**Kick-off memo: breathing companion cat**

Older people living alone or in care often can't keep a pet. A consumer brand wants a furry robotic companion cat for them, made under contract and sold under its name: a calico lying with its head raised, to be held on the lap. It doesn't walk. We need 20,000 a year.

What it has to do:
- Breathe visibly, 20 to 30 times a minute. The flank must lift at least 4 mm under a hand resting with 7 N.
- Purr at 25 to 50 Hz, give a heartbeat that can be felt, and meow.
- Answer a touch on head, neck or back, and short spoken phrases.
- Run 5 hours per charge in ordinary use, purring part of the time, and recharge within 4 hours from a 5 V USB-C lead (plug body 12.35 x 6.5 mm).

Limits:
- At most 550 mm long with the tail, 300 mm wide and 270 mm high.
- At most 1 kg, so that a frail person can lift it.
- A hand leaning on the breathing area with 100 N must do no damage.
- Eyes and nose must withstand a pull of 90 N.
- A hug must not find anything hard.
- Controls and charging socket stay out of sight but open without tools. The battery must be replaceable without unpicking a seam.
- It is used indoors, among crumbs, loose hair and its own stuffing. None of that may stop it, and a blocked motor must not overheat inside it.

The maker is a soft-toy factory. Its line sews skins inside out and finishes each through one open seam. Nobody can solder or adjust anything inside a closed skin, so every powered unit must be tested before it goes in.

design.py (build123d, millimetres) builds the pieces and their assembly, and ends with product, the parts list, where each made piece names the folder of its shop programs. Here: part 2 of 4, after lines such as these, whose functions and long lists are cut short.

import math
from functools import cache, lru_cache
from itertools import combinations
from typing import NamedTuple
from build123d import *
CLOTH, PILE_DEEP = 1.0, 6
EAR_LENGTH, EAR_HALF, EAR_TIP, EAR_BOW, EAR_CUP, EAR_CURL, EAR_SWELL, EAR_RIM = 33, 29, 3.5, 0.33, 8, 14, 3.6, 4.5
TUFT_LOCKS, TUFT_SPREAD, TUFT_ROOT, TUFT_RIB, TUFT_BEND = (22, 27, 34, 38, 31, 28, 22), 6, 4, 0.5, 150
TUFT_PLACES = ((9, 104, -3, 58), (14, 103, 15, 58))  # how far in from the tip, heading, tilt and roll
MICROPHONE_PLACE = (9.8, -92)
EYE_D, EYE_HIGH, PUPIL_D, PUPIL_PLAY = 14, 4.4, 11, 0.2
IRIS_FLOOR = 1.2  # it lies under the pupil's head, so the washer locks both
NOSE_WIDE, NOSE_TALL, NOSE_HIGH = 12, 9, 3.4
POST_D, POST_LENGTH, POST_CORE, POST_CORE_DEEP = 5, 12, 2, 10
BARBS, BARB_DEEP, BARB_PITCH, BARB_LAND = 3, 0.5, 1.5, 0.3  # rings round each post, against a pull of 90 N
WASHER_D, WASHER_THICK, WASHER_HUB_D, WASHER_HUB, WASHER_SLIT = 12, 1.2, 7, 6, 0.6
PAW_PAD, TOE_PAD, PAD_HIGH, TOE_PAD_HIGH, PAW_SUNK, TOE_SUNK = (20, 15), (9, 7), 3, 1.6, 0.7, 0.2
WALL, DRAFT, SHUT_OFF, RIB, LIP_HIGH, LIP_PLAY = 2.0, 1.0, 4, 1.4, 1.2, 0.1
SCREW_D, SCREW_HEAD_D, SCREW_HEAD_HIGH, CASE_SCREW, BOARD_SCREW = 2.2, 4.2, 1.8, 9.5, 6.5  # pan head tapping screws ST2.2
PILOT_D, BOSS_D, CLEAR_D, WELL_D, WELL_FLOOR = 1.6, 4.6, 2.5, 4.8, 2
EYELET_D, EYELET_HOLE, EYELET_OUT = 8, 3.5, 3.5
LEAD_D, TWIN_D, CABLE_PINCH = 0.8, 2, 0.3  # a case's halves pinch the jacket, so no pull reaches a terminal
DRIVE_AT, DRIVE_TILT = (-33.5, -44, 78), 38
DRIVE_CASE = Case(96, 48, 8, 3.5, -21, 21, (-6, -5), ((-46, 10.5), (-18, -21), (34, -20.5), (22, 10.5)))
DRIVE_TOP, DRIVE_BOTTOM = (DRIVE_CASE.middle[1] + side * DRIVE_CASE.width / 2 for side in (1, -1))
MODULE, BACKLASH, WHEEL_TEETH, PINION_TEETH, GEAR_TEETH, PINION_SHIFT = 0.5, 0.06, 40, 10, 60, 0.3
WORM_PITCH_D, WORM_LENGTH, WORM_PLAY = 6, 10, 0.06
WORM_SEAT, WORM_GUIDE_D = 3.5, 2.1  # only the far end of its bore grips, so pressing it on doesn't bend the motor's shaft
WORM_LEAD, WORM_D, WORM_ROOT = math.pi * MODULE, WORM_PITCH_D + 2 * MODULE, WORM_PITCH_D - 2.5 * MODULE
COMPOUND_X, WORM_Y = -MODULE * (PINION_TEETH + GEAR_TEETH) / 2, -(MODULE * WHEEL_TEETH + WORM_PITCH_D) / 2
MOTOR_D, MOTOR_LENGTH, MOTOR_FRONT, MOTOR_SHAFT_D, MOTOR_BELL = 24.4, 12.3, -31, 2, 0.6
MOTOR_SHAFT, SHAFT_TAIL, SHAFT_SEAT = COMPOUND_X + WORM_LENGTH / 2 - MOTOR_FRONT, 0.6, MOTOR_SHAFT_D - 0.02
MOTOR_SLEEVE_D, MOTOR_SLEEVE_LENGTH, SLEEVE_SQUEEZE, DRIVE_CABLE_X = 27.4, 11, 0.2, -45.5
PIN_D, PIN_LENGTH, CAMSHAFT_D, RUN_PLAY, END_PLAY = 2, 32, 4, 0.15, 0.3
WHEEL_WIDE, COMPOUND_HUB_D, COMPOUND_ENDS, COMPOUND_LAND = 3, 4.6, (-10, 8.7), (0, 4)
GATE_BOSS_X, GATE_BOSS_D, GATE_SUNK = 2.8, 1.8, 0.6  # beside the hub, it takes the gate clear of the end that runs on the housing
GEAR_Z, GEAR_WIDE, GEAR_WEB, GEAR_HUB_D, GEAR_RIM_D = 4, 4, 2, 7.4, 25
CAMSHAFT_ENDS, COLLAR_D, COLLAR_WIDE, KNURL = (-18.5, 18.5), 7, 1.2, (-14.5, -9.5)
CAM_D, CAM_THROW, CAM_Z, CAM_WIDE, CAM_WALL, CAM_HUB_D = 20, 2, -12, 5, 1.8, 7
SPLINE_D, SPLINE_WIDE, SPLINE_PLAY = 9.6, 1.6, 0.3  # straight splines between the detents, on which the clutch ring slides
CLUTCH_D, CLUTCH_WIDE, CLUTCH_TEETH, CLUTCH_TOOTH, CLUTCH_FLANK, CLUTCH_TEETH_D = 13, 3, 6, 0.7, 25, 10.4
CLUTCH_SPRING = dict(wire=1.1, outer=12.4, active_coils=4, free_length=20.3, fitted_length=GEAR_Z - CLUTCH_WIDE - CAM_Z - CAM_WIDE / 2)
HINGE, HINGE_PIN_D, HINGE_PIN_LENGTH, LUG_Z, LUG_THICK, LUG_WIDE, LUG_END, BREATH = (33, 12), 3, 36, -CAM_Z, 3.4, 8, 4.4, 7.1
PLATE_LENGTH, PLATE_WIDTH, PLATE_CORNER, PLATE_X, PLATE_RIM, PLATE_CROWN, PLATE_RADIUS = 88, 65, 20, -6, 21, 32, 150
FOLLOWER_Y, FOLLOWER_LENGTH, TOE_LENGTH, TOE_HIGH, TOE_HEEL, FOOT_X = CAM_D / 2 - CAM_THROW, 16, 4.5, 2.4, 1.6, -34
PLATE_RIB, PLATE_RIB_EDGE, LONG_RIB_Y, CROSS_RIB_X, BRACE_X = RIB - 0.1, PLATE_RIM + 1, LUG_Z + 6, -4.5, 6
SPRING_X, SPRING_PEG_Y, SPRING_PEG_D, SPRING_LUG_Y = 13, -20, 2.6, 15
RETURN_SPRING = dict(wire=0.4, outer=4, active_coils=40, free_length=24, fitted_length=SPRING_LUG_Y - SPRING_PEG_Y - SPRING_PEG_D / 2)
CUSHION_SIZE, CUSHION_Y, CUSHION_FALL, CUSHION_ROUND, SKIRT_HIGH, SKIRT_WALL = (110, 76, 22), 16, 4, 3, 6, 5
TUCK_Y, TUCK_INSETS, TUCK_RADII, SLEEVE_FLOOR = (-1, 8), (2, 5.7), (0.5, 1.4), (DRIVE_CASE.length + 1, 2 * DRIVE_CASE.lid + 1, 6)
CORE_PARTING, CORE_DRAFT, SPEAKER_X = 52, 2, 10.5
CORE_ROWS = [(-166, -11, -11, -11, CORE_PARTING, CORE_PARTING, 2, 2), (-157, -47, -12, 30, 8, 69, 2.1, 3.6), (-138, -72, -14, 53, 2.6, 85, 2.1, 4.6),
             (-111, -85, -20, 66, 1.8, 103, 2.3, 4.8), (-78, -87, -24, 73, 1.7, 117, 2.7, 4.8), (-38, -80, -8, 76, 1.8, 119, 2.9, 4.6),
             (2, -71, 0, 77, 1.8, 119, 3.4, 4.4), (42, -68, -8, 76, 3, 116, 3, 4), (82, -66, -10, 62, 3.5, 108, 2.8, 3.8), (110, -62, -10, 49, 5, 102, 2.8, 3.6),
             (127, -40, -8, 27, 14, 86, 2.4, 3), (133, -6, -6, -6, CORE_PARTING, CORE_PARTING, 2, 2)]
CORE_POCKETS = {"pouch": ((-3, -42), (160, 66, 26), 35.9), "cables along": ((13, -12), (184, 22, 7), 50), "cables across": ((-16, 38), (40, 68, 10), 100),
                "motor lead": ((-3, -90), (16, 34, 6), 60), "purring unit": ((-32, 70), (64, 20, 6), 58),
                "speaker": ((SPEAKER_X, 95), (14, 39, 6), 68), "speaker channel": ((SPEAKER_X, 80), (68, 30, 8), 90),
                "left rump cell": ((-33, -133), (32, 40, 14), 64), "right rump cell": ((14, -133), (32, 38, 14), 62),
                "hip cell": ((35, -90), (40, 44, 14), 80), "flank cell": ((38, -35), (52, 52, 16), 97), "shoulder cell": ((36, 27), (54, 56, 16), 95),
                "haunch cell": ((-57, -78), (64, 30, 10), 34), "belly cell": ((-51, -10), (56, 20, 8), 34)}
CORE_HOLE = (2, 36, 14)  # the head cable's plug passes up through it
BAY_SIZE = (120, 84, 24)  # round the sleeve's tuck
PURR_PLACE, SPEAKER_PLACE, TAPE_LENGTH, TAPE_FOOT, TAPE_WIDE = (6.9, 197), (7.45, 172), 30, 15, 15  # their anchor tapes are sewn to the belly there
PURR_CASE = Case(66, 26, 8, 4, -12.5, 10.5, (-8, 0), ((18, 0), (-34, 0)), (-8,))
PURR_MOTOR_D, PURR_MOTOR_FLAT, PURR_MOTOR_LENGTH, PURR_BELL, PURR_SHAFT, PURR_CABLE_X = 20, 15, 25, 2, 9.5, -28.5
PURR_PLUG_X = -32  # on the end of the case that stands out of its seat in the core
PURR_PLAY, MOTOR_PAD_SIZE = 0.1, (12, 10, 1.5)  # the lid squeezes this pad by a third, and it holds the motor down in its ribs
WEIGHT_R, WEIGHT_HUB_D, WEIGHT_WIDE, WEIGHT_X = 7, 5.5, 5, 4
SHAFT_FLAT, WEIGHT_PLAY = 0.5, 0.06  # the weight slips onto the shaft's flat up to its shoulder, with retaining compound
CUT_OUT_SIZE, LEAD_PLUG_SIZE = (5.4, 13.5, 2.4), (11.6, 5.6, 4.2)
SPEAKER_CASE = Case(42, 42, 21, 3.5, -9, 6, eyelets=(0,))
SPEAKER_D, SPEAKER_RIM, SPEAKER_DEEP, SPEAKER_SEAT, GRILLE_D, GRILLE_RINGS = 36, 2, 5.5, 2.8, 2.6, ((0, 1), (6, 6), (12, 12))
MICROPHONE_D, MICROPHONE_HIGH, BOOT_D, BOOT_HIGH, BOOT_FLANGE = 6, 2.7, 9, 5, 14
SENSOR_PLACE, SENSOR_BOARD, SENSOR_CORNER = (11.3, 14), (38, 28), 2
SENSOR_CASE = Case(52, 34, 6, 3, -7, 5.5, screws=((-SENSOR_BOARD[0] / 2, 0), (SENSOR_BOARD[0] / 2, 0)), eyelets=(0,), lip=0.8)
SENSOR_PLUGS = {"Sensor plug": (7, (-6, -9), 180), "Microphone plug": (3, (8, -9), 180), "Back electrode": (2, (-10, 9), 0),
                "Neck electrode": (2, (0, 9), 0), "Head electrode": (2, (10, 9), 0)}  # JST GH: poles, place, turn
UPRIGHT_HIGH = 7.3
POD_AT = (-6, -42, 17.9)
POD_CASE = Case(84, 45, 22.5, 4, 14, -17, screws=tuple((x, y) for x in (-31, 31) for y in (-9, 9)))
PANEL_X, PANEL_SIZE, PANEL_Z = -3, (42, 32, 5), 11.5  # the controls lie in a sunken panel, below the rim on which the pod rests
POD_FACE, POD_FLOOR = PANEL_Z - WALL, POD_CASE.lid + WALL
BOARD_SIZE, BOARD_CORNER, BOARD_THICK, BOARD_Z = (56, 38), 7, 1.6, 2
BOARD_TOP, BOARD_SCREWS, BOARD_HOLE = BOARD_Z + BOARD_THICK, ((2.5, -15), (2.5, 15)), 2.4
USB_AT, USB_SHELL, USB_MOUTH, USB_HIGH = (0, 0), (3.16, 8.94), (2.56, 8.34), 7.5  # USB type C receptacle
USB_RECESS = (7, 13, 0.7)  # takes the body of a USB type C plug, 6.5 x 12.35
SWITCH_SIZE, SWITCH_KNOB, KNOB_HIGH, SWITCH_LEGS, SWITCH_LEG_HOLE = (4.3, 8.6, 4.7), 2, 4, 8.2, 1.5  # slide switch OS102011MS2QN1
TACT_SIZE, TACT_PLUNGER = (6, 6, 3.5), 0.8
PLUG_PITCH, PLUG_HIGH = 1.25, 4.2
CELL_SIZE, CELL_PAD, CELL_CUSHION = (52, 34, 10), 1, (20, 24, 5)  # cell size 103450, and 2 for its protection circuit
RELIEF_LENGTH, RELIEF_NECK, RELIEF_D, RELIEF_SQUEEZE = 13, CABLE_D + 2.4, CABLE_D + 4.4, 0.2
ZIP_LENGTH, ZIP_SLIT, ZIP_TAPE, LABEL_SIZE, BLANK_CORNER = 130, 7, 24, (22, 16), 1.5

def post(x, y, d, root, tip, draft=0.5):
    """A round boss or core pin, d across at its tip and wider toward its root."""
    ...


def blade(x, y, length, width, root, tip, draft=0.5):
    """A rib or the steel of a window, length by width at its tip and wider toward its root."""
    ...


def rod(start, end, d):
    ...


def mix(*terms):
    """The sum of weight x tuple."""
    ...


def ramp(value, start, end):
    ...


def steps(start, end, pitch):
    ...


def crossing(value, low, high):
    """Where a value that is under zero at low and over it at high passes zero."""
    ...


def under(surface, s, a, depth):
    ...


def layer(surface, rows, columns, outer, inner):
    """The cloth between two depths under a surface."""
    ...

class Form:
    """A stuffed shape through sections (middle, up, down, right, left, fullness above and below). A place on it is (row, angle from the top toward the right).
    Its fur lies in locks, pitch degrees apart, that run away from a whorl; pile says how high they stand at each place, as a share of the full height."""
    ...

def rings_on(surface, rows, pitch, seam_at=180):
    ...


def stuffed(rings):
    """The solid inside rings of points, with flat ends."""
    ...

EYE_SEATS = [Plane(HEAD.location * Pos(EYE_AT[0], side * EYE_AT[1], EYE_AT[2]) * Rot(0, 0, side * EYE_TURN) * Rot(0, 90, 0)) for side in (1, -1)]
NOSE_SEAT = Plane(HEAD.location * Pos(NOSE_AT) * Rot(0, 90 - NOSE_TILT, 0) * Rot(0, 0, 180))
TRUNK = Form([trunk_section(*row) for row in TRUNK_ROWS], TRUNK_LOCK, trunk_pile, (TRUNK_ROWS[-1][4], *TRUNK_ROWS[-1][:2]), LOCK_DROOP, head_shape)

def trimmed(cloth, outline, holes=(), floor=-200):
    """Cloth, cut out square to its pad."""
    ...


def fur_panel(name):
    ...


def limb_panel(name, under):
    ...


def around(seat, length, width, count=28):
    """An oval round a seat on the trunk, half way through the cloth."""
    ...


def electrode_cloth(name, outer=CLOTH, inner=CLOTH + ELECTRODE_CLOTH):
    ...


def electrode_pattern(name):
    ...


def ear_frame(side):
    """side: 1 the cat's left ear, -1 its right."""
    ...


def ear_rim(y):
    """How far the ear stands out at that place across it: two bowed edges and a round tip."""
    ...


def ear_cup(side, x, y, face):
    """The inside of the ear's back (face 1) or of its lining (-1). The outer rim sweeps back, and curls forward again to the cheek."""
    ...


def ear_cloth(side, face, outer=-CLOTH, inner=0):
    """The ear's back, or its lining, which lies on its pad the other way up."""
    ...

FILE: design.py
@cache
def ear_outline(side, face):
    """Round the rim from one side to the other, and back along the root, which is caught in the head's seam."""
    frame, near = ear_frame(side), (13, 90 - 95 * side)
    clear = lambda x, y: TRUNK.foot(tuple(frame.from_local_coords(Vector(ear_cup(side, x, y, face)) + (0, 0, face * CLOTH / 2))), near)[1]
    ends = [way * crossing(lambda y: 1 - clear(ear_rim(way * y), way * y), 0, 1.3 * EAR_HALF) for way in (-1, 1)]
    root = [(crossing(lambda x: clear(x, y), -EAR_HALF, ear_rim(y)), face * y) for y in steps(*ends, 2)]
    return [(ear_rim(y), face * y) for y in steps(*ends, 1)], root[::-1]


def ear_half(side, face):
    with BuildPart() as half:
        add(ear_cloth(side, face))
        with BuildSketch():
            with BuildLine():
                rim, root = (Spline(*points) for points in ear_outline(side, face))
                for ends in ((rim @ 1, root @ 0), (root @ 1, rim @ 0)):
                    Line(*ends)
            make_face()
        extrude(amount=2 * EAR_HALF, both=True, mode=Mode.INTERSECT, clean=False)
    return half.part


def tuft_fur(y, x):
    """A fan of ribbed locks that bends away from its root."""
    far, angle = math.hypot(x + TUFT_ROOT, y), math.degrees(math.atan2(y, x + TUFT_ROOT))
    return x, y, TUFT_RIB * ramp(far, 12, 30) * math.cos(angle / TUFT_SPREAD * math.pi) - (x * x + 5 * y * y) / (2 * TUFT_BEND)


def tuft_cloth(outer=0, inner=CLOTH):
    return layer(tuft_fur, steps(-14, 14, 0.7), steps(-2, max(TUFT_LOCKS) + 2, 2), outer, inner)


def tuft_outline():
    at = lambda k, far: (far * math.cos(t := math.radians(TUFT_SPREAD * (k - len(TUFT_LOCKS) // 2))) - TUFT_ROOT, far * math.sin(t))
    points = [point for k, long in enumerate(TUFT_LOCKS)
              for point in (at(k - 0.5, 0.8 * min(TUFT_LOCKS[max(k - 1, 0):k + 1])), at(k - 0.1, long + TUFT_ROOT), at(k + 0.1, long + TUFT_ROOT))]
    return [at(-0.5, TUFT_ROOT), *points, at(len(TUFT_LOCKS) - 0.5, 0.8 * TUFT_LOCKS[-1]), at(len(TUFT_LOCKS) - 0.5, TUFT_ROOT)]


def tuft_frames(side):
    root = lambda y: Pos(ear_cup(side, ear_rim(y) - 1, -side * y, -1)) * Pos(0, 0, -2 * CLOTH)
    return [Plane(ear_frame(side).location * root(y) * Rot(0, 0, side * heading) * Rot(0, tilt, 0) * Rot(180 - side * roll, 0, 0))
            for y, heading, tilt, roll in TUFT_PLACES]


# The knit hugs each post; its hole is drawn stretched open and clear of the post
OPENINGS = {"Left eye patch": [around(EYE_SEATS[0], POST_D + 1.5, POST_D + 1.5, 8)],
            "Right eye patch": [around(EYE_SEATS[1], POST_D + 1.5, POST_D + 1.5, 8)],
            "Muzzle panel": [around(NOSE_SEAT, POST_D + 1.2, POST_D + 1.2, 8)],
            "Belly panel": [[Vector(POD_AT[0] + x * ZIP_SLIT / 2, POD_AT[1] + y * ZIP_LENGTH / 2, CLOTH / 2) for x, y in ((-1, -1), (1, -1), (1, 1), (-1, 1))]]}


def make_rump_patch():
    return fur_panel("Rump patch")


def make_croup_patch():
    return fur_panel("Croup patch")


def make_spine_patch():
    return fur_panel("Spine patch")


def make_back_patch():
    return fur_panel("Back patch")


def make_side_patch():
    return fur_panel("Side patch")


def make_hip_patch():
    return fur_panel("Hip patch")


def make_shoulder_patch():
    return fur_panel("Shoulder patch")


def make_right_shoulder_patch():
    return fur_panel("Right shoulder patch")


def make_right_hip_panel():
    return fur_panel("Right hip panel")


def make_saddle_panel():
    return fur_panel("Saddle panel")


def make_right_side_panel():
    return fur_panel("Right side panel")


def make_flank_panel():
    return fur_panel("Flank panel")


def make_left_hip_panel():
    return fur_panel("Left hip panel")


def make_left_side_panel():
    return fur_panel("Left side panel")


def make_belly_panel():
    return fur_panel("Belly panel")


def make_right_shoulder_panel():
    return fur_panel("Right shoulder panel")


def make_chest_panel():
    return fur_panel("Chest panel")


def make_collar_panel():
    return fur_panel("Collar panel")


def make_left_collar_panel():
    return fur_panel("Left collar panel")


def make_nape_collar_panel():
    return fur_panel("Nape collar panel")


def make_cheek_panel():
    return fur_panel("Cheek panel")


def make_bib_panel():
    return fur_panel("Bib panel")


def make_muzzle_panel():
    return fur_panel("Muzzle panel")


def make_left_eye_patch():
    return fur_panel("Left eye patch")


def make_right_eye_patch():
    return fur_panel("Right eye patch")


def make_crown_patch():
    return fur_panel("Crown patch")


def make_left_nape_patch():
    return fur_panel("Left nape patch")


def make_nape_patch():
    return fur_panel("Nape patch")


def make_right_nape_patch():
    return fur_panel("Right nape patch")


def make_right_foreleg_top():
    return limb_panel("Right foreleg", False)


def make_right_foreleg_underside():
    return limb_panel("Right foreleg", True)


def make_left_foreleg_top():
    return limb_panel("Left foreleg", False)


def make_left_foreleg_underside():
    return limb_panel("Left foreleg", True)


def make_right_hind_leg_top():
    return limb_panel("Right hind leg", False)


def make_right_hind_leg_underside():
    return limb_panel("Right hind leg", True)


def make_left_hind_leg_top():
    return limb_panel("Left hind leg", False)


def make_left_hind_leg_underside():
    return limb_panel("Left hind leg", True)


def make_tail_top():
    return limb_panel("Tail", False)


def make_tail_underside():
    return limb_panel("Tail", True)


def make_head_electrode():
    return trimmed(electrode_cloth("Head electrode"), electrode_pattern("Head electrode"))


def make_neck_electrode():
    return trimmed(electrode_cloth("Neck electrode"), electrode_pattern("Neck electrode"))


def make_back_electrode():
    return trimmed(electrode_cloth("Back electrode"), electrode_pattern("Back electrode"))


def make_left_ear():
    return ear_half(side=1, face=1)


def make_right_ear():
    return ear_half(side=-1, face=1)


def make_left_ear_lining():
    return ear_half(side=1, face=-1)


def make_right_ear_lining():
    return ear_half(side=-1, face=-1)


def make_ear_tuft():
    return trimmed(tuft_cloth(), tuft_outline())


def eye_dome():
    radius = (EYE_D ** 2 / 4 + (EYE_HIGH - 1) ** 2) / (2 * (EYE_HIGH - 1))
    with BuildPart() as dome:
        with Locations((0, 0, EYE_HIGH - radius)):
            Sphere(radius)
        add(post(0, 0, EYE_D, 0, EYE_HIGH + 1, 0), mode=Mode.INTERSECT)
    return dome.part


def make_iris():
    with BuildPart() as iris:
        add(eye_dome())
        add([post(0, 0, PUPIL_D + PUPIL_PLAY, IRIS_FLOOR, EYE_HIGH + 1, 0), post(0, 0, POST_D + PUPIL_PLAY, 0, IRIS_FLOOR, 0)], mode=Mode.SUBTRACT)
    return iris.part


def post_core():
    return post(0, 0, POST_CORE, -POST_LENGTH, POST_CORE_DEEP - POST_LENGTH)


def eye_post():
    """The stem that goes through the fur. The washer's teeth pass its innermost barb by BARB_LAND; on thicker fur they catch on one further out."""
    full, root, catch = POST_D / 2, POST_D / 2 - BARB_DEEP, -CLOTH - WASHER_HUB - BARB_LAND
    barb = ((full, -BARB_LAND), (full, 0), (root, 0), (root, BARB_LAND))
    barbs = [(r, catch - k * BARB_PITCH + z) for k in reversed(range(BARBS)) for r, z in barb]
    with BuildPart() as stem:
        with BuildSketch(Plane.XZ):
            Polygon((0, -POST_LENGTH), (root - 0.2, -POST_LENGTH), *barbs, (full, catch + BARB_PITCH - BARB_LAND), (full, IRIS_FLOOR),
                    (0, IRIS_FLOOR), align=None)
        revolve(axis=Axis.Z)
        add(post_core(), mode=Mode.SUBTRACT)
    return stem.part


def make_pupil():
    with BuildPart() as pupil:
        add(eye_dome())
        add(post(0, 0, PUPIL_D, IRIS_FLOOR, EYE_HIGH + 1, 0), mode=Mode.INTERSECT)
        add(eye_post())
    return pupil.part


def bean(corners, radius, high):
    """A soft-edged button: a triangle, grown by a radius."""
    with BuildPart() as button:
        with BuildSketch():
            with BuildLine():
                Polyline(*corners, close=True)
            make_face()
            offset(amount=radius)
        extrude(amount=high, dir=(0, 0, 1), taper=3)
        fillet(button.faces().sort_by(Axis.Z)[-1].edges(), high * 0.7)
    return button.part


def make_nose():
    r = 2.8
    with BuildPart() as nose:
        add(bean([(r - NOSE_TALL / 2, 0), (NOSE_TALL / 2 - r, r - NOSE_WIDE / 2), (NOSE_TALL / 2 - r, NOSE_WIDE / 2 - r)], r, NOSE_HIGH))
        add(eye_post())
    return nose.part


def make_lock_washer():
    """A disc with four springy fingers, each with a tooth at its end."""
    bore, tooth = POST_D / 2 + 0.1, POST_D / 2 - BARB_DEEP + 0.05
    with BuildPart() as washer:
        with BuildSketch(Plane.XZ):
            Polygon((bore, 0), (bore, BARB_PITCH - 2 * BARB_LAND - WASHER_HUB), (tooth, -WASHER_HUB), (WASHER_HUB_D / 2, -WASHER_HUB),
                    (WASHER_HUB_D / 2, -WASHER_THICK), (WASHER_D / 2, -WASHER_THICK), (WASHER_D / 2, 0), align=None)
        revolve(axis=Axis.Z)
        add([blade(0, 0, *size, -WASHER_THICK, -WASHER_HUB, 0) for size in ((WASHER_D, WASHER_SLIT), (WASHER_SLIT, WASHER_D))], mode=Mode.SUBTRACT)
    return washer.part


def make_paw_pad():
    (wide, long), r = PAW_PAD, 5
    return bean([(long / 2 - r, 0), (r - long / 2, wide / 2 - r), (r - long / 2, r - wide / 2)], r, PAD_HIGH)


def make_toe_pad():
    with BuildPart() as pad:
        with BuildSketch():
            SlotOverall(*TOE_PAD)
        extrude(amount=TOE_PAD_HIGH, taper=3)
        fillet(pad.faces().sort_by(Axis.Z)[-1].edges(), TOE_PAD_HIGH * 0.8)
    return pad.part


# ---------------------------------------------------------------- moulded features
def tub(case, depth, inset=0.0, round_edge=True):
    """The outside of a half case, or what lies so far inside it. Without the round edge it is a step of the lip, which is too low to need draft."""
    length, width, corner = case.length - 2 * inset, case.width - 2 * inset, case.corner - inset
    with BuildPart() as solid:
        with BuildSketch(), Locations(case.middle):
            Circle(corner) if length == width else SlotOverall(length, width) if 2 * case.corner == case.width else RectangleRounded(length, width, corner)
        extrude(amount=abs(depth) - inset * round_edge, taper=DRAFT * round_edge)
        if round_edge:
            fillet(solid.faces().sort_by(Axis.Z)[-1].edges(), case.edge - inset)
        if depth < 0:
            mirror(about=Plane.XY, mode=Mode.REPLACE)
    return solid.part


def case_base(case):
    side, floor = math.copysign(1, case.base), case.base - math.copysign(WALL, case.base)
    with BuildPart() as base:
        add(tub(case, case.base))
        add(tub(case, -side * case.lip, (WALL + LIP_PLAY) / 2, round_edge=False))
        for x in case.eyelets:
            y = case.middle[1] - case.width / 2 - EYELET_OUT
            add(post(x, y, EYELET_D, 0, side * WALL, 0))
            add(blade(x, y + 2.5, EYELET_D, 5, 0, side * WALL, 0))
            add(post(x, y, EYELET_HOLE, -side, side * (WALL + 1), 0), mode=Mode.SUBTRACT)
        add(tub(case, case.base, WALL), mode=Mode.SUBTRACT)
        add(tub(case, -side * case.lip, WALL, round_edge=False), mode=Mode.SUBTRACT)
        for x, y in case.screws:
            add(post(x, y, BOSS_D, floor + side * 0.5, 0))
            add(post(x, y, PILOT_D, 0, side * min(CASE_SCREW, abs(floor))), mode=Mode.SUBTRACT)
    return base.part


def case_lid(case):
    side = math.copysign(1, case.lid)
    with BuildPart() as lid:
        add(tub(case, case.lid))
        add(tub(case, case.lid, WALL), mode=Mode.SUBTRACT)
        add(tub(case, side * (case.lip + 0.2), (WALL - LIP_PLAY) / 2, round_edge=False), mode=Mode.SUBTRACT)
        for x, y in case.screws:
            add(post(x, y, WELL_D + 2.2, case.lid - side * (WALL - 0.3), 0))
            add([post(x, y, WELL_D, case.lid + side, side * WELL_FLOOR), post(x, y, CLEAR_D, -side, side * (WELL_FLOOR + 1), 0)], mode=Mode.SUBTRACT)
    return lid.part


def cable_notch(x, y, side, d):
    """Half of the pinch for a cable in a long wall; it clears the lip too."""
    return [rod((x, y - 3, 0), (x, y + 3, 0), d - CABLE_PINCH), blade(x, y, d + CABLE_PINCH, 6, -side * 2, 0, 0)]


def cradle(case, depth, x, y0, y1, short=LIP_HIGH + 0.4):
    """A cross rib that grows from the floor and the walls of a half case, and ends so far short of the parting."""
    return blade(x, (y0 + y1) / 2, RIB - 0.2, y1 - y0, depth, math.copysign(short, depth)) & tub(case, depth, WALL - 0.4)


def screw(length):
    with BuildPart() as part:
        add(post(0, 0, SCREW_HEAD_D, 0, SCREW_HEAD_HIGH, 0))
        fillet(part.edges().sort_by(Axis.Z)[-1], 0.8)
        add(post(0, 0, SCREW_D, 0, -length, 0))
        chamfer(part.edges().sort_by(Axis.Z)[0], 0.8)
        add([blade(0, 0, *size, SCREW_HEAD_HIGH, 0.7, 0) for size in ((2.2, 0.5), (0.5, 2.2))], mode=Mode.SUBTRACT)
    return part.part


def make_case_screw():
    return screw(CASE_SCREW)


def make_board_screw():
    return screw(BOARD_SCREW)


def screw_places(case):
    side = math.copysign(1, case.lid)
    return [Plane((x, y, side * WELL_FLOOR), z_dir=(0, 0, side)).location for x, y in case.screws]


def coil(spring):
    with BuildPart() as tube:
        add(post(0, 0, spring["outer"], 0, spring["fitted_length"], 0))
        add(post(0, 0, spring["outer"] - 2 * spring["wire"], 0, spring["fitted_length"], 0), mode=Mode.SUBTRACT)
    return tube.part


# ---------------------------------------------------------------- breathing unit
DRIVE = Plane(DRIVE_AT, x_dir=(0, 1, 0), z_dir=(math.cos(math.radians(DRIVE_TILT)), 0, math.sin(math.radians(DRIVE_TILT))))
FLANK = Plane(DRIVE_AT, x_dir=DRIVE.x_dir, z_dir=DRIVE.y_dir)  # the same origin, z toward the flank
MOTOR = Plane(DRIVE.from_local_coords((MOTOR_FRONT, WORM_Y, 0)), x_dir=DRIVE.y_dir, z_dir=DRIVE.x_dir)
MOTOR_CUT_OUT = Plane(MOTOR.from_local_coords((5, 0, -MOTOR_LENGTH)), x_dir=-MOTOR.x_dir, z_dir=-MOTOR.z_dir)  # on the motor's back, beside its bell


def drive_windows(side):
    """Ways through the housing's top for the plate's lugs, its spring and its follower. They lean, so that the mould's halves shut on a slope there."""
    window = lambda x, long, wide, deep: blade(x, DRIVE_TOP - wide / 2, long, wide, -side * 2, side * deep, SHUT_OFF)
    return [window(HINGE[0] + 1, LUG_WIDE + 6, 4.5, LUG_Z + LUG_THICK / 2 + 0.7), window(SPRING_X, 8, 3, 3),
            *([window(1.5, FOLLOWER_LENGTH + 5, 3, 4 - CAM_Z)] if side < 0 else [])]


def drive_half(shell, side):
    floor = side * (DRIVE_CASE.lid - WALL)
    motor_back = MOTOR_FRONT - MOTOR_LENGTH
    along_motor = lambda start, end, d: rod((start, WORM_Y, 0), (end, WORM_Y, 0), d)
    beside_lug = LUG_Z + LUG_THICK / 2 + 0.2
    bearings = [((0, 0), CAMSHAFT_D + RUN_PLAY, 1.4, (CAM_Z - CAM_WIDE / 2, GEAR_Z + GEAR_WIDE + COLLAR_WIDE)[side > 0], CAMSHAFT_ENDS[side > 0]),
                ((COMPOUND_X, 0), PIN_D + 0.05, 1.4, COMPOUND_ENDS[side > 0], side * PIN_LENGTH / 2),
                (HINGE, HINGE_PIN_D + 0.05, 1.8, side * beside_lug, side * HINGE_PIN_LENGTH / 2)]
    with BuildPart() as half:
        add(shell)
        for x, d in ((MOTOR_FRONT + 0.75, 9), (MOTOR_FRONT - 3.2, MOTOR_SLEEVE_D - 2 * SLEEVE_SQUEEZE), (motor_back + 3.2, MOTOR_SLEEVE_D - 2 * SLEEVE_SQUEEZE),
                     (motor_back - 0.75, 21.5)):  # the motor's cut-out lies within this last one
            add(cradle(DRIVE_CASE, side * DRIVE_CASE.lid, x, DRIVE_BOTTOM, WORM_Y + MOTOR_SLEEVE_D / 2 + 2.5) - along_motor(x - 1, x + 1, d))
        # Webs tie the hinge's boss to the top and the spring's peg to the bottom; the spring's hook lies between the peg's two webs.
        add(cradle(DRIVE_CASE, side * DRIVE_CASE.lid, HINGE[0], HINGE[1], DRIVE_TOP, beside_lug + 1))
        add(cradle(DRIVE_CASE, side * DRIVE_CASE.lid, SPRING_X, DRIVE_BOTTOM, SPRING_PEG_Y))
        for (x, y), bore, wall, face, end in bearings:
            mouth = face + side * END_PLAY
            add(post(x, y, bore + 2 * wall, floor + side * 0.5, mouth))
            add([post(x, y, bore, mouth, end + side * END_PLAY), post(x, y, bore, mouth, mouth + side * 0.4, 45)], mode=Mode.SUBTRACT)
        add(post(SPRING_X, SPRING_PEG_Y, SPRING_PEG_D - 0.2, floor + side * 0.5, 1.1 + 0.1 * side))
        add(drive_windows(side), mode=Mode.SUBTRACT)
        add(cable_notch(DRIVE_CABLE_X, DRIVE_BOTTOM, side, TWIN_D), mode=Mode.SUBTRACT)
    return half.part


def make_drive_base():
    return drive_half(case_base(DRIVE_CASE), -1)


def make_drive_lid():
    return drive_half(case_lid(DRIVE_CASE), 1)


def motor_can(can, length, bell_d, bell, terminal_at):
    """A motor's fixed part: its front face at z = 0, its terminals behind."""
    with BuildPart() as motor:
        add([can, post(0, 0, 6, 0, 1.5, 0), post(0, 0, bell_d, -length, -length - bell, 0)])
        add([blade(0, y, 1.6, 0.4, -length, -length - 2.6, 0) for y in (-terminal_at, terminal_at)])
        add(post(0, 0, MOTOR_SHAFT_D + 0.06, 2, -length - bell, 0), mode=Mode.SUBTRACT)
    return motor.part


def motor_shaft(length, out):
    with BuildPart() as shaft:
        add(post(0, 0, MOTOR_SHAFT_D, -length - SHAFT_TAIL, out, 0))
        chamfer(shaft.edges().sort_by(Axis.Z)[-1], 0.2)
    return shaft.part


def make_breathing_motor():
    return motor_can(post(0, 0, MOTOR_D, 0, -MOTOR_LENGTH, 0), MOTOR_LENGTH, 4, MOTOR_BELL, 6.5)


def make_breathing_motor_shaft():
    return motor_shaft(MOTOR_LENGTH + MOTOR_BELL, MOTOR_SHAFT)


def make_motor_sleeve():
    with BuildPart() as sleeve:
        with BuildSketch():
            Circle(MOTOR_SLEEVE_D / 2)
            Circle(MOTOR_D / 2 - 0.05, mode=Mode.SUBTRACT)
        extrude(amount=MOTOR_SLEEVE_LENGTH / 2, both=True)
    return sleeve.part


WORM_GROOVE = WORM_LEAD / 2 + WORM_PLAY - 2 * 1.25 * MODULE * math.tan(math.radians(20))  # its width at the root


def make_worm():
    """Single start, right hand; its groove lies on +x at z = 0, and the motor's shaft enters from +z."""
    flare = (WORM_D / 2 + 0.1 - WORM_ROOT / 2) * math.tan(math.radians(20))
    with BuildPart() as groove:
        with BuildLine():
            turn = Helix(WORM_LEAD, WORM_LEAD, WORM_PITCH_D / 2)
        with BuildSketch(Plane.XZ):
            Polygon((WORM_ROOT / 2, -WORM_GROOVE / 2), (WORM_D / 2 + 0.1, -WORM_GROOVE / 2 - flare), (WORM_D / 2 + 0.1, WORM_GROOVE / 2 + flare),
                    (WORM_ROOT / 2, WORM_GROOVE / 2), align=None)
        sweep(path=turn, is_frenet=True)
    with BuildPart() as worm:
        Cylinder(WORM_D / 2, WORM_LENGTH, rotation=(0, 0, 100))
        for k in range(-4, 4):
            add(Pos(0, 0, k * WORM_LEAD) * groove.part, mode=Mode.SUBTRACT)
        Cylinder(SHAFT_SEAT / 2, WORM_LENGTH, mode=Mode.SUBTRACT)
        add(post(0, 0, WORM_GUIDE_D, WORM_LENGTH / 2, WORM_SEAT - WORM_LENGTH / 2, 0), mode=Mode.SUBTRACT)
    return worm.part

def spur(teeth, low, high, shift=0.0, turn=0.0):
    """A wheel with involute teeth of 20 degrees, one of them on +x before it is turned by so many pitches."""
    pressure, pitch = math.radians(20), MODULE * teeth / 2
    base, root, tip = pitch * math.cos(pressure), pitch - (1.25 - shift) * MODULE, pitch + (1 + min(shift, 0.25)) * MODULE
    involute = lambda r: math.tan(math.acos(min(base / r, 1))) - math.acos(min(base / r, 1))
    half = lambda r: (MODULE * (math.pi / 2 + 2 * shift * math.tan(pressure)) - BACKLASH) / (2 * pitch) + involute(pitch) - involute(r)
    at = lambda k, side, r: (r * math.cos(t := 2 * math.pi * (k + turn) / teeth + side * half(r)), r * math.sin(t))
    radii = (root, (root + tip) / 2, tip)
    with BuildPart() as wheel:
        with BuildSketch(Plane.XY.offset(low)):
            with BuildLine():
                for k in range(teeth):
                    for side in (-1, 1):
                        ThreePointArc(*(at(k, side, r) for r in radii))
                    Line(at(k, -1, tip), at(k, 1, tip))
                    Line(at(k, 1, root), at(k + 1, -1, root))
            make_face()
        extrude(amount=high - low, dir=(0, 0, 1))
    return wheel.part


def make_compound_gear():
    with BuildPart() as gear:
        add(spur(WHEEL_TEETH, -WHEEL_WIDE / 2, WHEEL_WIDE / 2))
        add(spur(PINION_TEETH, WHEEL_WIDE / 2, COMPOUND_ENDS[1], PINION_SHIFT, 0.5))
        add(post(0, 0, COMPOUND_HUB_D, -WHEEL_WIDE / 2, COMPOUND_ENDS[0], 1))
        add(post(GATE_BOSS_X, 0, GATE_BOSS_D, -WHEEL_WIDE / 2, COMPOUND_ENDS[0] + GATE_SUNK, 1))
        add([post(0, 0, PIN_D + RUN_PLAY, *COMPOUND_LAND, 0), *(post(0, 0, PIN_D + RUN_PLAY, end, land) for end, land in zip(COMPOUND_ENDS, COMPOUND_LAND))],
            mode=Mode.SUBTRACT)
    return gear.part


def clutch_teeth(play=0.0):
    """Radial ridges with shallow flanks, which hang under z = 0; with play, the grooves for them."""
    crest, root = 0.3, 0.3 + (CLUTCH_TOOTH + play) / math.tan(math.radians(CLUTCH_FLANK))
    spare = 0.15 if play else 0
    with BuildPart() as teeth:
        for k in range(CLUTCH_TEETH):
            with BuildSketch(Plane.YZ.rotated((0, 0, 360 * k / CLUTCH_TEETH)).offset(CLUTCH_TEETH_D / 2 - spare)):
                Polygon((-root, 0), (-crest, -CLUTCH_TOOTH - play), (crest, -CLUTCH_TOOTH - play), (root, 0), align=None)
            extrude(amount=(CLUTCH_D - CLUTCH_TEETH_D) / 2 + 2 * spare)
    return teeth.part


def make_output_gear():
    with BuildPart() as gear:
        add(spur(GEAR_TEETH, 0, GEAR_WIDE, -PINION_SHIFT))
        add(post(0, 0, GEAR_RIM_D, GEAR_WIDE, GEAR_WEB, 3), mode=Mode.SUBTRACT)
        add(post(0, 0, GEAR_HUB_D, GEAR_WEB, GEAR_WIDE, 3))
        add(clutch_teeth())
        add(post(0, 0, CAMSHAFT_D + RUN_PLAY, 0, GEAR_WIDE, 0), mode=Mode.SUBTRACT)
    return gear.part


def splined(root, tip, play=0.0, draft=0.0):
    """The cam's hub with its splines; with play, the clutch ring's hole."""
    with BuildPart() as hub:
        add(post(0, 0, CAM_HUB_D + play, root, tip, draft))
        with PolarLocations(0, CLUTCH_TEETH // 2, 180 / CLUTCH_TEETH, 180):
            add(blade(0, 0, SPLINE_D + play, SPLINE_WIDE + play, root, tip, draft))
    return hub.part


def make_clutch_ring():
    with BuildPart() as ring:
        add(post(0, 0, CLUTCH_D, 0, -CLUTCH_WIDE, 1))
        add([splined(0, -CLUTCH_WIDE, SPLINE_PLAY), clutch_teeth(0.03)], mode=Mode.SUBTRACT)
    return ring.part


def make_cam():
    """An eccentric disc, cored from behind and ribbed under its lobe, with the splined hub on which the clutch ring slides."""
    face, back, end = CAM_Z + CAM_WIDE / 2, CAM_Z - CAM_WIDE / 2, GEAR_Z - END_PLAY
    with BuildPart() as cam:
        add(post(0, -CAM_THROW, CAM_D - 0.1, face, back, 0.6))
        add(post(0, -CAM_THROW, CAM_D - 2 * CAM_WALL - 0.3, back, face - CAM_WALL, 2), mode=Mode.SUBTRACT)
        add([post(0, 0, CAMSHAFT_D + 2 * CAM_WALL, face - CAM_WALL, back, 2), blade(0, -CAM_HUB_D, RIB - 0.2, CAM_HUB_D + 1, face - CAM_WALL, back, 2)])
        add(splined(face, end, draft=0.5))
        add([post(0, 0, CAMSHAFT_D - 0.08, back, face, 0), post(0, 0, CAMSHAFT_D + 0.05, end, face)], mode=Mode.SUBTRACT)
    return cam.part


CAMSHAFT_PROFILE = [(0, CAMSHAFT_ENDS[0]), (CAMSHAFT_D / 2 - 0.3, CAMSHAFT_ENDS[0]), (CAMSHAFT_D / 2, CAMSHAFT_ENDS[0] + 0.3),
                    (CAMSHAFT_D / 2, GEAR_Z + GEAR_WIDE), (COLLAR_D / 2, GEAR_Z + GEAR_WIDE),
                    (COLLAR_D / 2, GEAR_Z + GEAR_WIDE + COLLAR_WIDE), (CAMSHAFT_D / 2, GEAR_Z + GEAR_WIDE + COLLAR_WIDE),
                    (CAMSHAFT_D / 2, CAMSHAFT_ENDS[1] - 0.3), (CAMSHAFT_D / 2 - 0.3, CAMSHAFT_ENDS[1]), (0, CAMSHAFT_ENDS[1])]


def make_camshaft():
    with BuildPart() as shaft:
        with BuildSketch(Plane.XZ):
            Polygon(*CAMSHAFT_PROFILE, align=None)
        revolve(axis=Axis.Z)
    return shaft.part


def dowel(d, length):
    with BuildPart() as pin:
        add(post(0, 0, d, -length / 2, length / 2, 0))
        chamfer(pin.edges().filter_by(GeomType.CIRCLE), d / 10)
    return pin.part


def make_pin():
    return dowel(PIN_D, PIN_LENGTH)


def make_hinge_pin():
    return dowel(HINGE_PIN_D, HINGE_PIN_LENGTH)


def make_clutch_spring():
    return coil(CLUTCH_SPRING)


def make_return_spring():
    return coil(RETURN_SPRING)


def plate_dome(inset=0.0):
    with BuildPart() as dome:
        with BuildSketch(Plane.XY.offset(PLATE_RIM)), Locations((PLATE_X, 0)):
            RectangleRounded(PLATE_LENGTH - 2 * inset, PLATE_WIDTH - 2 * inset, PLATE_CORNER - inset)
        extrude(amount=PLATE_CROWN - PLATE_RIM + 1, taper=3)
        with Locations((PLATE_X, 0, PLATE_CROWN - PLATE_RADIUS)):
            Sphere(PLATE_RADIUS - inset, rotation=(90, 0, 0), mode=Mode.INTERSECT)
        fillet(dome.faces().filter_by(GeomType.SPHERE).edges(), WALL + 1.2 - inset)
    return dome.part


def toe_window():
    """The steel that forms the top of the plate's hook reaches it through the dome."""
    return blade(-(FOLLOWER_LENGTH + TOE_LENGTH) / 2 - 0.3, -CAM_Z, TOE_LENGTH + 0.6, LUG_THICK + 1, PLATE_CROWN + 1, FOLLOWER_Y + TOE_HIGH, SHUT_OFF)


def plate_bores():
    """For the hinge pin and the spring's hook: each from outside the plate to its end, and its diameter."""
    return [((HINGE[0], side * PLATE_WIDTH, HINGE[1]), (HINGE[0], side * (LUG_Z - LUG_THICK), HINGE[1]), HINGE_PIN_D + RUN_PLAY)
            for side in (1, -1)] + [((SPRING_X, -PLATE_WIDTH, SPRING_LUG_Y + 2.4), (SPRING_X, 2, SPRING_LUG_Y + 2.4), 1.8)]


def plate_rib(start, end):
    """Under the dome, from one (x, y) to another."""
    way = Vector(end) - Vector(start)
    return Plane(Vector(start) + way / 2, x_dir=way) * blade(0, 0, way.length, PLATE_RIB, PLATE_CROWN, PLATE_RIB_EDGE)


def make_breathing_plate():
    """z toward the flank. The follower rides on the cam, its toe hooks under the housing's top, and two feet meet that top under a heavy hand."""
    with BuildPart() as plate:
        add(blade(-TOE_LENGTH / 2, -CAM_Z, FOLLOWER_LENGTH + TOE_LENGTH, LUG_THICK, PLATE_CROWN, FOLLOWER_Y - TOE_HEEL))
        with BuildSketch(Plane.XZ):
            Polygon((-FOLLOWER_LENGTH / 2, FOLLOWER_Y - TOE_HEEL), (FOLLOWER_LENGTH, 0), (FOLLOWER_LENGTH, FOLLOWER_Y), (-FOLLOWER_LENGTH / 4, FOLLOWER_Y),
                    align=None)
        extrude(amount=PLATE_WIDTH / 2, both=True, mode=Mode.SUBTRACT)
        add(blade(0, -CAM_Z, RIB, 6, PLATE_CROWN, FOLLOWER_Y + 3))
        add([blade(HINGE[0], y, LUG_WIDE, LUG_THICK, PLATE_CROWN, HINGE[1] - LUG_END) for y in (-LUG_Z, LUG_Z)])
        add(blade(HINGE[0], 0, RIB, 2 * LUG_Z, PLATE_CROWN, PLATE_RIB_EDGE))
        add(blade(SPRING_X, 0, 5, RIB, PLATE_CROWN, SPRING_LUG_Y))
        add([blade(FOOT_X, y, 10, RIB, PLATE_CROWN, DRIVE_TOP + END_PLAY) for y in (CAM_Z, -CAM_Z)])
        add([blade(PLATE_X, y, PLATE_LENGTH, PLATE_RIB, PLATE_CROWN, PLATE_RIB_EDGE) for y in (-LONG_RIB_Y, LONG_RIB_Y)])
        add([plate_rib((CROSS_RIB_X, -LONG_RIB_Y), (CROSS_RIB_X, LONG_RIB_Y)), plate_rib((BRACE_X, LUG_Z), (HINGE[0], LUG_Z))])
        add([plate_rib((HINGE[0], -LUG_Z), (BRACE_X, LUG_Z)), plate_rib((HINGE[0], LUG_Z), (0, -LONG_RIB_Y))])
        with Locations((PLATE_X, 0, PLATE_CROWN - PLATE_RADIUS)):
            Sphere(PLATE_RADIUS - WALL / 2, rotation=(90, 0, 0), mode=Mode.INTERSECT)
        add(blade(PLATE_X, 0, PLATE_LENGTH - 2, PLATE_WIDTH, 0, PLATE_CROWN, 0)
            - [blade(PLATE_X + side * PLATE_LENGTH / 2, y, 5, 4, 0, PLATE_CROWN, 0) for side in (1, -1) for y in (-LONG_RIB_Y, LONG_RIB_Y)], mode=Mode.INTERSECT)
        add(plate_dome() - plate_dome(WALL))
        add([toe_window(), *(rod(*bore) for bore in plate_bores())], mode=Mode.SUBTRACT)
    return plate.part


def rounded_loft(*sections):
    """Through rounded rectangles about the plate's middle, each as its height and its (length, width, corner)."""
    with BuildPart() as solid:
        for z, size in sections:
            with BuildSketch(Plane.XY.offset(z)), Locations((PLATE_X, 0)):
                RectangleRounded(*size)
        loft(ruled=True)
    return solid.part


def inset(size, by):
    return size[0] - 2 * by, size[1] - 2 * by, size[2] - by


def cushion_side(y, by=0.0):
    """The cushion's outline at that height, so far inside; it is widest at the top of its skirt."""
    return inset(CUSHION_SIZE, by + abs(y - CUSHION_Y) * math.tan(math.radians(3)))


def cushion_block(play=0.0):
    return rounded_loft(*((y, cushion_side(y, -play)) for y in (CUSHION_Y - SKIRT_HIGH, CUSHION_Y, CUSHION_Y + 42)))


def skirt_room():
    return rounded_loft((CUSHION_Y - SKIRT_HIGH - 1, inset(CUSHION_SIZE, SKIRT_WALL)), (PLATE_RIM, inset(CUSHION_SIZE, SKIRT_WALL + 0.3)))


def off_cushion(s, a):
    """0 for a place on the trunk over the cushion's middle, 1 beyond its edge."""
    x, y, z = FLANK.to_local_coords(Vector(TRUNK.smooth(s, a)))
    return ramp(math.hypot(2 * (x - PLATE_X) / CUSHION_SIZE[0], 2 * y / CUSHION_SIZE[1]), 0.55, 1.05) if z > 0 else 1


def trunk_knit(s, a):
    """The backing of the trunk's fur, which its patterns follow. The cushion holds it out to the floor of the partings."""
    return Vector(mix((off_cushion(s, a), tuple(TRUNK.backing(s, a))), (1 - off_cushion(s, a), TRUNK.parting(s, a))))


@cache
def cushion_blank(grow=0.0):
    """Foam from the hem of its skirt up to the pocket's cap, which falls away from the fur of the flank toward its edge."""
    top = lambda s, a: under(TRUNK.parting, s, a, 2 * CLOTH - grow + CUSHION_FALL * off_cushion(s, a))
    with BuildPart() as blank:
        add(cushion_block(grow))
        add(FLANK.to_local_coords(stuffed(rings_on(top, steps(2.4, 7.8, 0.15), 4, seam_at=150))), mode=Mode.INTERSECT, clean=False)
        fillet(blank.faces().sort_by(Axis.Z)[-1].edges(), CUSHION_ROUND + grow)
    return blank.part


def make_plate_cushion():
    with BuildPart() as cushion:
        add(cushion_blank())
        add([skirt_room(), plate_dome()], mode=Mode.SUBTRACT)
    return cushion.part


def make_pocket_cap():
    with BuildPart() as cap:
        add(cushion_blank(CLOTH))
        add(cushion_blank(), mode=Mode.SUBTRACT, clean=False)
        split(bisect_by=Plane.XY.offset(CUSHION_Y))
    return cap.part


def sleeve_body(grow=0.0):
    """The sleeve from its tuck down round the housing; z away from the flank."""
    with BuildPart() as body:
        add(rounded_loft((-TUCK_Y[1], inset(CUSHION_SIZE, TUCK_INSETS[1] - grow)), (grow - DRIVE_BOTTOM, inset(SLEEVE_FLOOR, -grow))))
        fillet(body.faces().sort_by(Axis.Z)[-1].edges(), 3 + grow)
    return body.part


def sleeve_form(grow=0.0, spare=0.0):
    """The inside of the knit sleeve: its hem, the tuck that folds back up toward the cushion, and its body."""
    with BuildPart() as form:
        add(rounded_loft(*((-y, cushion_side(min(y, CUSHION_Y), -grow)) for y in (CUSHION_Y + spare, TUCK_Y[0] - grow))))
        add(rounded_loft((grow - TUCK_Y[1], inset(CUSHION_SIZE, TUCK_INSETS[0] + 0.7 + grow)),
                         (grow - TUCK_Y[0], inset(CUSHION_SIZE, TUCK_INSETS[0] + 0.4 + grow))), mode=Mode.SUBTRACT)
        add(sleeve_body(grow))
        for y, radius in zip(TUCK_Y, (TUCK_RADII[0] + grow, TUCK_RADII[1] - grow)):
            fillet(form.edges().filter_by_position(Axis.Z, grow - y - 0.01, grow - y + 0.01), radius)
    return form.part


SLEEVE = Plane(DRIVE_AT, x_dir=FLANK.x_dir, z_dir=-FLANK.z_dir)
SLEEVE_HOLE = (DRIVE_CABLE_X, 0, 5)  # gathered and tacked round the motor's lead


def make_drive_sleeve():
    with BuildPart() as sleeve:
        add(sleeve_form(CLOTH))
        add([sleeve_form(), post(*SLEEVE_HOLE, 0, 50, 0)], mode=Mode.SUBTRACT)
    return sleeve.part


# ---------------------------------------------------------------- body core
def core_section(y, left, spine, right, low, high, *fullness):
    return (spine, y, CORE_PARTING), (0, 0, high - CORE_PARTING), (0, 0, low - CORE_PARTING), (right - spine, 0, 0), (left - spine, 0, 0), fullness


@cache
def core_blank():
    core = Form([core_section(*row) for row in CORE_ROWS])
    return stuffed(rings_on(core.smooth, steps(0.3, core.last - 0.3, 0.25), 6))


def drive_bay():
    """The bed of the sleeve, and the room of its tuck and the cushion. Both open straight upward, and fall away toward the flank."""
    slope, top = math.tan(math.radians(CORE_DRAFT)), CUSHION_Y + 60
    bed = inset(SLEEVE_FLOOR, -CLOTH)
    taper = (CUSHION_SIZE[1] / 2 - TUCK_INSETS[1] - SLEEVE_FLOOR[1] / 2) / (TUCK_Y[1] - DRIVE_BOTTOM)
    with BuildPart() as bay:
        for floor, (length, width, corner), fall in ((DRIVE_BOTTOM - CLOTH, bed, taper), (TUCK_Y[0] - 2 * CLOTH, BAY_SIZE, slope)):
            for rise in (0, top - floor):
                upright = rise * math.tan(math.radians(DRIVE_TILT + CORE_DRAFT))
                with BuildSketch(FLANK.offset(floor + rise)), Locations((PLATE_X, (rise * fall - upright) / 2)):
                    RectangleRounded(length + 3 * rise * slope, width + rise * fall + upright, corner)
            loft(ruled=True)
    return bay.part


def core_pockets():
    with BuildPart() as pockets:
        for name, ((x, y), (length, width, corner), roof) in CORE_POCKETS.items():
            with BuildPart():
                with BuildSketch(Plane.XY.offset(roof)), Locations((x, y)):
                    RectangleRounded(width, length, corner)
                pocket = extrude(amount=-roof - 1, taper=-CORE_DRAFT)
                fillet(pocket.faces().sort_by(Axis.Z)[-1].edges(), corner - 2 if "cell" in name else 5)
    return pockets.part


def core_hole():
    return post(*CORE_HOLE, 130, CORE_POCKETS["cables across"][2] - 5, CORE_DRAFT)


def make_body_core():
    with BuildPart() as core:
        add(core_blank())
        for room in (drive_bay(), core_pockets(), core_hole()):
            add(room, mode=Mode.SUBTRACT, clean=False)
    return core.part


# ---------------------------------------------------------------- purring unit, speaker, microphone and sensor unit
def anchored(place, across, case):
    """The frames of an anchor tape that stands on the inside of the skin, and of the case whose eyelet is sewn to its upper end."""
    foot = TRUNK.seat(*place, across)
    tape = Plane(foot.from_local_coords((0, -TAPE_FOOT / 2, -CLOTH)), x_dir=foot.x_dir, z_dir=foot.x_dir.cross(-foot.z_dir))
    fold = Plane(tape.origin, x_dir=tape.x_dir, z_dir=-tape.y_dir - tape.z_dir)
    return fold, Plane(tape.from_local_coords((-case.eyelets[0], TAPE_LENGTH + case.width / 2 + 0.5, 0)), x_dir=tape.x_dir, z_dir=tape.z_dir)


PURR_TAPE, PURR = anchored(PURR_PLACE, (0, 1, 0), PURR_CASE)
SPEAKER_TAPE, SPEAKER = anchored(SPEAKER_PLACE, (-1, 0, 0), SPEAKER_CASE)
SENSOR_TAPE, SENSOR = anchored(SENSOR_PLACE, (0, 0, 1), SENSOR_CASE)
PURR_MOTOR = Plane(PURR.origin, x_dir=PURR.z_dir, z_dir=PURR.x_dir)
MICROPHONE = Plane(under(TRUNK.parting, *MICROPHONE_PLACE, CLOTH), z_dir=-TRUNK.seat(*MICROPHONE_PLACE).z_dir)
CUT_OUT = Plane(PURR.from_local_coords((-PURR_MOTOR_LENGTH / 2, 0, -PURR_MOTOR_FLAT / 2)), x_dir=PURR.x_dir, z_dir=-PURR.z_dir)
# The plugs of the breathing motor, the purr motor and the speaker; x points to the unit's own lead.
LEAD_PLUGS = [Plane((CORE_POCKETS["cables along"][0][0], -66, CORE_POCKETS["cables along"][2]), x_dir=(0, -1, 0), z_dir=(0, 0, -1)),
              Plane(PURR.from_local_coords((PURR_PLUG_X, 0, PURR_CASE.base)), x_dir=PURR.y_dir, z_dir=-PURR.z_dir),
              Plane(SPEAKER.from_local_coords((0, 0, SPEAKER_CASE.base)), x_dir=SPEAKER.y_dir, z_dir=-SPEAKER.z_dir)]


def folded_tape(wide, spare, top, bottom):
    """Two legs at right angles that fall away from the fold, between two depths under it."""
    upright, foot = (length * math.sqrt(0.5) + spare for length in (TAPE_LENGTH, TAPE_FOOT))
    ridge = lambda depth: [(y, -abs(y) - depth * math.sqrt(2)) for y in (-upright, 0, foot)]
    with BuildPart() as tape:
        with BuildSketch(Plane.YZ):
            Polygon(*ridge(bottom), *ridge(top)[::-1], align=None)
        extrude(amount=wide / 2 + spare, both=True)
    return tape.part


def make_anchor_tape():
    """Its foot is box-stitched to the skin, and its upright to the eyelet of a case."""
    with BuildPart() as tape:
        add(folded_tape(TAPE_WIDE, 0, 0, CLOTH))
        fillet(tape.edges().filter_by(Axis.X).sort_by(Axis.Z)[-1], CLOTH)
    return tape.part


def purr_can(play=0.0):
    return post(0, 0, PURR_MOTOR_D + 2 * play, 0, -PURR_MOTOR_LENGTH, 0) & blade(0, 0, PURR_MOTOR_FLAT + 2 * play, 2 * PURR_MOTOR_D, 0, -PURR_MOTOR_LENGTH, 0)


def make_purr_motor():
    return motor_can(purr_can(), PURR_MOTOR_LENGTH, 10, PURR_BELL, 7)


def shaft_flat(low, high, play=0.0):
    return blade(0, -MOTOR_SHAFT_D + SHAFT_FLAT - play / 2, 2 * MOTOR_SHAFT_D, MOTOR_SHAFT_D, low, high, 0)


def make_purr_motor_shaft():
    with BuildPart() as shaft:
        add(motor_shaft(PURR_MOTOR_LENGTH + PURR_BELL, PURR_SHAFT))
        add(shaft_flat(WEIGHT_X, PURR_SHAFT), mode=Mode.SUBTRACT)
    return shaft.part


def weight_blank(low=0, high=WEIGHT_WIDE):
    with BuildPart() as weight:
        with BuildSketch(Plane.XY.offset(low)) as plan:
            Circle(WEIGHT_R)
            split(bisect_by=Plane.XZ, keep=Keep.BOTTOM)
            Circle(WEIGHT_HUB_D / 2)
            fillet(plan.vertices().filter_by_position(Axis.Y, -0.1, 0.1), 0.8)
        extrude(amount=high - low)
    return weight.part


def weight_bore(low=0, high=WEIGHT_WIDE):
    return post(0, 0, MOTOR_SHAFT_D + WEIGHT_PLAY, low, high, 0) - shaft_flat(low, high, WEIGHT_PLAY)


def make_purr_weight():
    with BuildPart() as weight:
        add(weight_blank())
        add(weight_bore(), mode=Mode.SUBTRACT)
    return weight.part


def purr_half(shell, side):
    can, back = Pos(0, 0, PURR_PLAY) * Rot(0, 90, 0) * purr_can(PURR_PLAY), -PURR_MOTOR_LENGTH
    with BuildPart() as half:
        add(shell)
        rib = lambda x: cradle(PURR_CASE, PURR_CASE.lid if side > 0 else PURR_CASE.base, x, -PURR_CASE.width / 2, PURR_CASE.width / 2)
        add([rib(-5) - can, rib(back + 5) - can, rib(0.7) - rod((-1, 0, 0), (2, 0, 0), 6.6), rib(back - 0.7) - rod((back - 2, 0, 0), (back + 1, 0, 0), 10.6)])
        add(cable_notch(PURR_CABLE_X, PURR_CASE.width / 2, side, TWIN_D), mode=Mode.SUBTRACT)
    return half.part


def make_purr_base():
    return purr_half(case_base(PURR_CASE), -1)


def make_purr_lid():
    return purr_half(case_lid(PURR_CASE), 1)


def make_motor_pad():
    return cut_pad(*MOTOR_PAD_SIZE)


def make_thermal_cut_out():
    with BuildPart() as cut_out:
        add(blade(0, 0, *CUT_OUT_SIZE[:2], 0, CUT_OUT_SIZE[2], 0))
        fillet(cut_out.edges().filter_by(Axis.Y), 0.6)
    return cut_out.part


def make_lead_plug():
    """A plug in its receptacle, along x."""
    length, width, high = LEAD_PLUG_SIZE
    with BuildPart() as pair:
        add([blade(-1, 0, length - 2, width, 0, high, 0), blade(0, 0, length, width - 1.4, 0.5, high - 0.5, 0)])
    return pair.part


def make_speaker_back():
    with BuildPart() as back:
        add(case_base(SPEAKER_CASE))
        add(cable_notch(0, SPEAKER_CASE.width / 2, -1, TWIN_D), mode=Mode.SUBTRACT)
    return back.part


def make_speaker_front():
    with BuildPart() as front:
        add(case_lid(SPEAKER_CASE))
        add((post(0, 0, SPEAKER_D + 3, SPEAKER_CASE.lid - 1, SPEAKER_SEAT, 0) & tub(SPEAKER_CASE, SPEAKER_CASE.lid, WALL / 2))
            - post(0, 0, SPEAKER_D - 3, SPEAKER_SEAT, SPEAKER_CASE.lid, 3))
        add(cable_notch(0, SPEAKER_CASE.width / 2, 1, TWIN_D), mode=Mode.SUBTRACT)
        for radius, count in GRILLE_RINGS:
            with PolarLocations(radius, count):
                Cylinder(GRILLE_D / 2, 3 * SPEAKER_CASE.lid, mode=Mode.SUBTRACT)
    return front.part


def make_speaker():
    with BuildPart() as speaker:
        with BuildSketch(Plane.XZ):
            Polygon((0, -1), (0, -SPEAKER_DEEP), (8, -SPEAKER_DEEP), (8, -3.4), (SPEAKER_D / 2 - 1, -SPEAKER_RIM), (SPEAKER_D / 2, -SPEAKER_RIM),
                    (SPEAKER_D / 2, 0), (SPEAKER_D / 2 - 1.5, 0), (6, -1.8), align=None)
        revolve(axis=Axis.Z)
    return speaker.part


def make_microphone():
    with BuildPart() as capsule:
        add(post(0, 0, MICROPHONE_D, 0, MICROPHONE_HIGH, 0))
        chamfer(capsule.edges().filter_by(GeomType.CIRCLE), 0.2)
    return capsule.part


def make_microphone_boot():
    with BuildPart() as boot:
        add([post(0, 0, BOOT_FLANGE, 0, 1, 0), post(0, 0, BOOT_D, 1, BOOT_HIGH, 2)])
        add([post(0, 0, MICROPHONE_D - 0.3, BOOT_HIGH, 1.5, 0), post(0, 0, 2.5, 0, 2, 0)], mode=Mode.SUBTRACT)
    return boot.part


def upright_socket(poles, low, high, play=0.0):
    return blade(0, 0.4, (poles - 1) * PLUG_PITCH + 4.5 + 2 * play, 4.2 + 2 * play, low, high, 1 if play else 0)


def upright_plug(name):
    """A top-entry socket with its latched plug."""
    poles = SENSOR_PLUGS[name][0]
    with BuildPart() as pair:
        add([upright_socket(poles, 0, PLUG_HIGH), blade(0, 0.8, (poles - 1) * PLUG_PITCH + 2.5, 3, PLUG_HIGH, UPRIGHT_HIGH, 0),
             blade(0, -1, 2.5, 0.8, PLUG_HIGH, UPRIGHT_HIGH - 0.3, 0)])
    return pair.part


def make_sensor_plug():
    return upright_plug("Sensor plug")


def make_microphone_plug():
    return upright_plug("Microphone plug")


def make_electrode_plug():
    return upright_plug("Head electrode")


def sensor_socket(name):
    _, place, turn = SENSOR_PLUGS[name]
    return Pos(*place) * Rot(0, 0, turn)


def make_sensor_base():
    """The board lies on two cross ribs, with its top in the parting."""
    with BuildPart() as base:
        add(case_base(SENSOR_CASE))
        add([cradle(SENSOR_CASE, SENSOR_CASE.base, side * (SENSOR_BOARD[0] / 2 - 5), -SENSOR_CASE.width / 2, SENSOR_CASE.width / 2, BOARD_THICK)
             for side in (-1, 1)])
    return base.part


def make_sensor_lid():
    with BuildPart() as lid:
        add(case_lid(SENSOR_CASE))
        add([sensor_socket(name) * upright_socket(poles, 1, SENSOR_CASE.lid + 0.2, 0.4) for name, (poles, _, _) in SENSOR_PLUGS.items()], mode=Mode.SUBTRACT)
    return lid.part


def make_sensor_board():
    with BuildPart() as board:
        with BuildSketch():
            RectangleRounded(*SENSOR_BOARD, SENSOR_CORNER)
            with Locations(*SENSOR_CASE.screws):
                Circle(BOSS_D / 2 + 0.2, mode=Mode.SUBTRACT)
        extrude(amount=BOARD_THICK)
    return board.part


# ---------------------------------------------------------------- control pod
POD = Plane(POD_AT, x_dir=(0, 1, 0), z_dir=(0, 0, -1))
BELLY = Plane((*POD_AT[:2], CLOTH), x_dir=POD.x_dir, z_dir=(0, 0, 1))
TACT_TOP, SWITCH_TOP, CELL_Z = BOARD_TOP + TACT_SIZE[2] + TACT_PLUNGER, BOARD_TOP + SWITCH_SIZE[2], POD_FLOOR + CELL_PAD


def relief_notches(side):
    ends = (-POD_CASE.length / 2, POD_CASE.length / 2)
    return [rod((x - 4, 0, 0), (x + 4, 0, 0), RELIEF_NECK) for x in ends] + [blade(x, 0, 8, RELIEF_D + 1, -side * 2, 0, 0) for x in ends]


def control_panel(wall=0.0):
    """The hollow in which the controls lie, with the recess for a USB plug; with a wall, the block that holds it."""
    with BuildPart() as hollow:
        with BuildSketch(Plane.XY.offset(PANEL_Z - wall)), Locations((PANEL_X, 0)):
            RectangleRounded(*inset(PANEL_SIZE, -wall))
        extrude(amount=POD_CASE.base - PANEL_Z + wall / 2, taper=-3)
        if not wall:
            with BuildSketch(Plane.XY.offset(PANEL_Z)), Locations(USB_AT):
                RectangleRounded(*USB_RECESS[:2], 1)
            extrude(amount=-USB_RECESS[2])
    return hollow.part
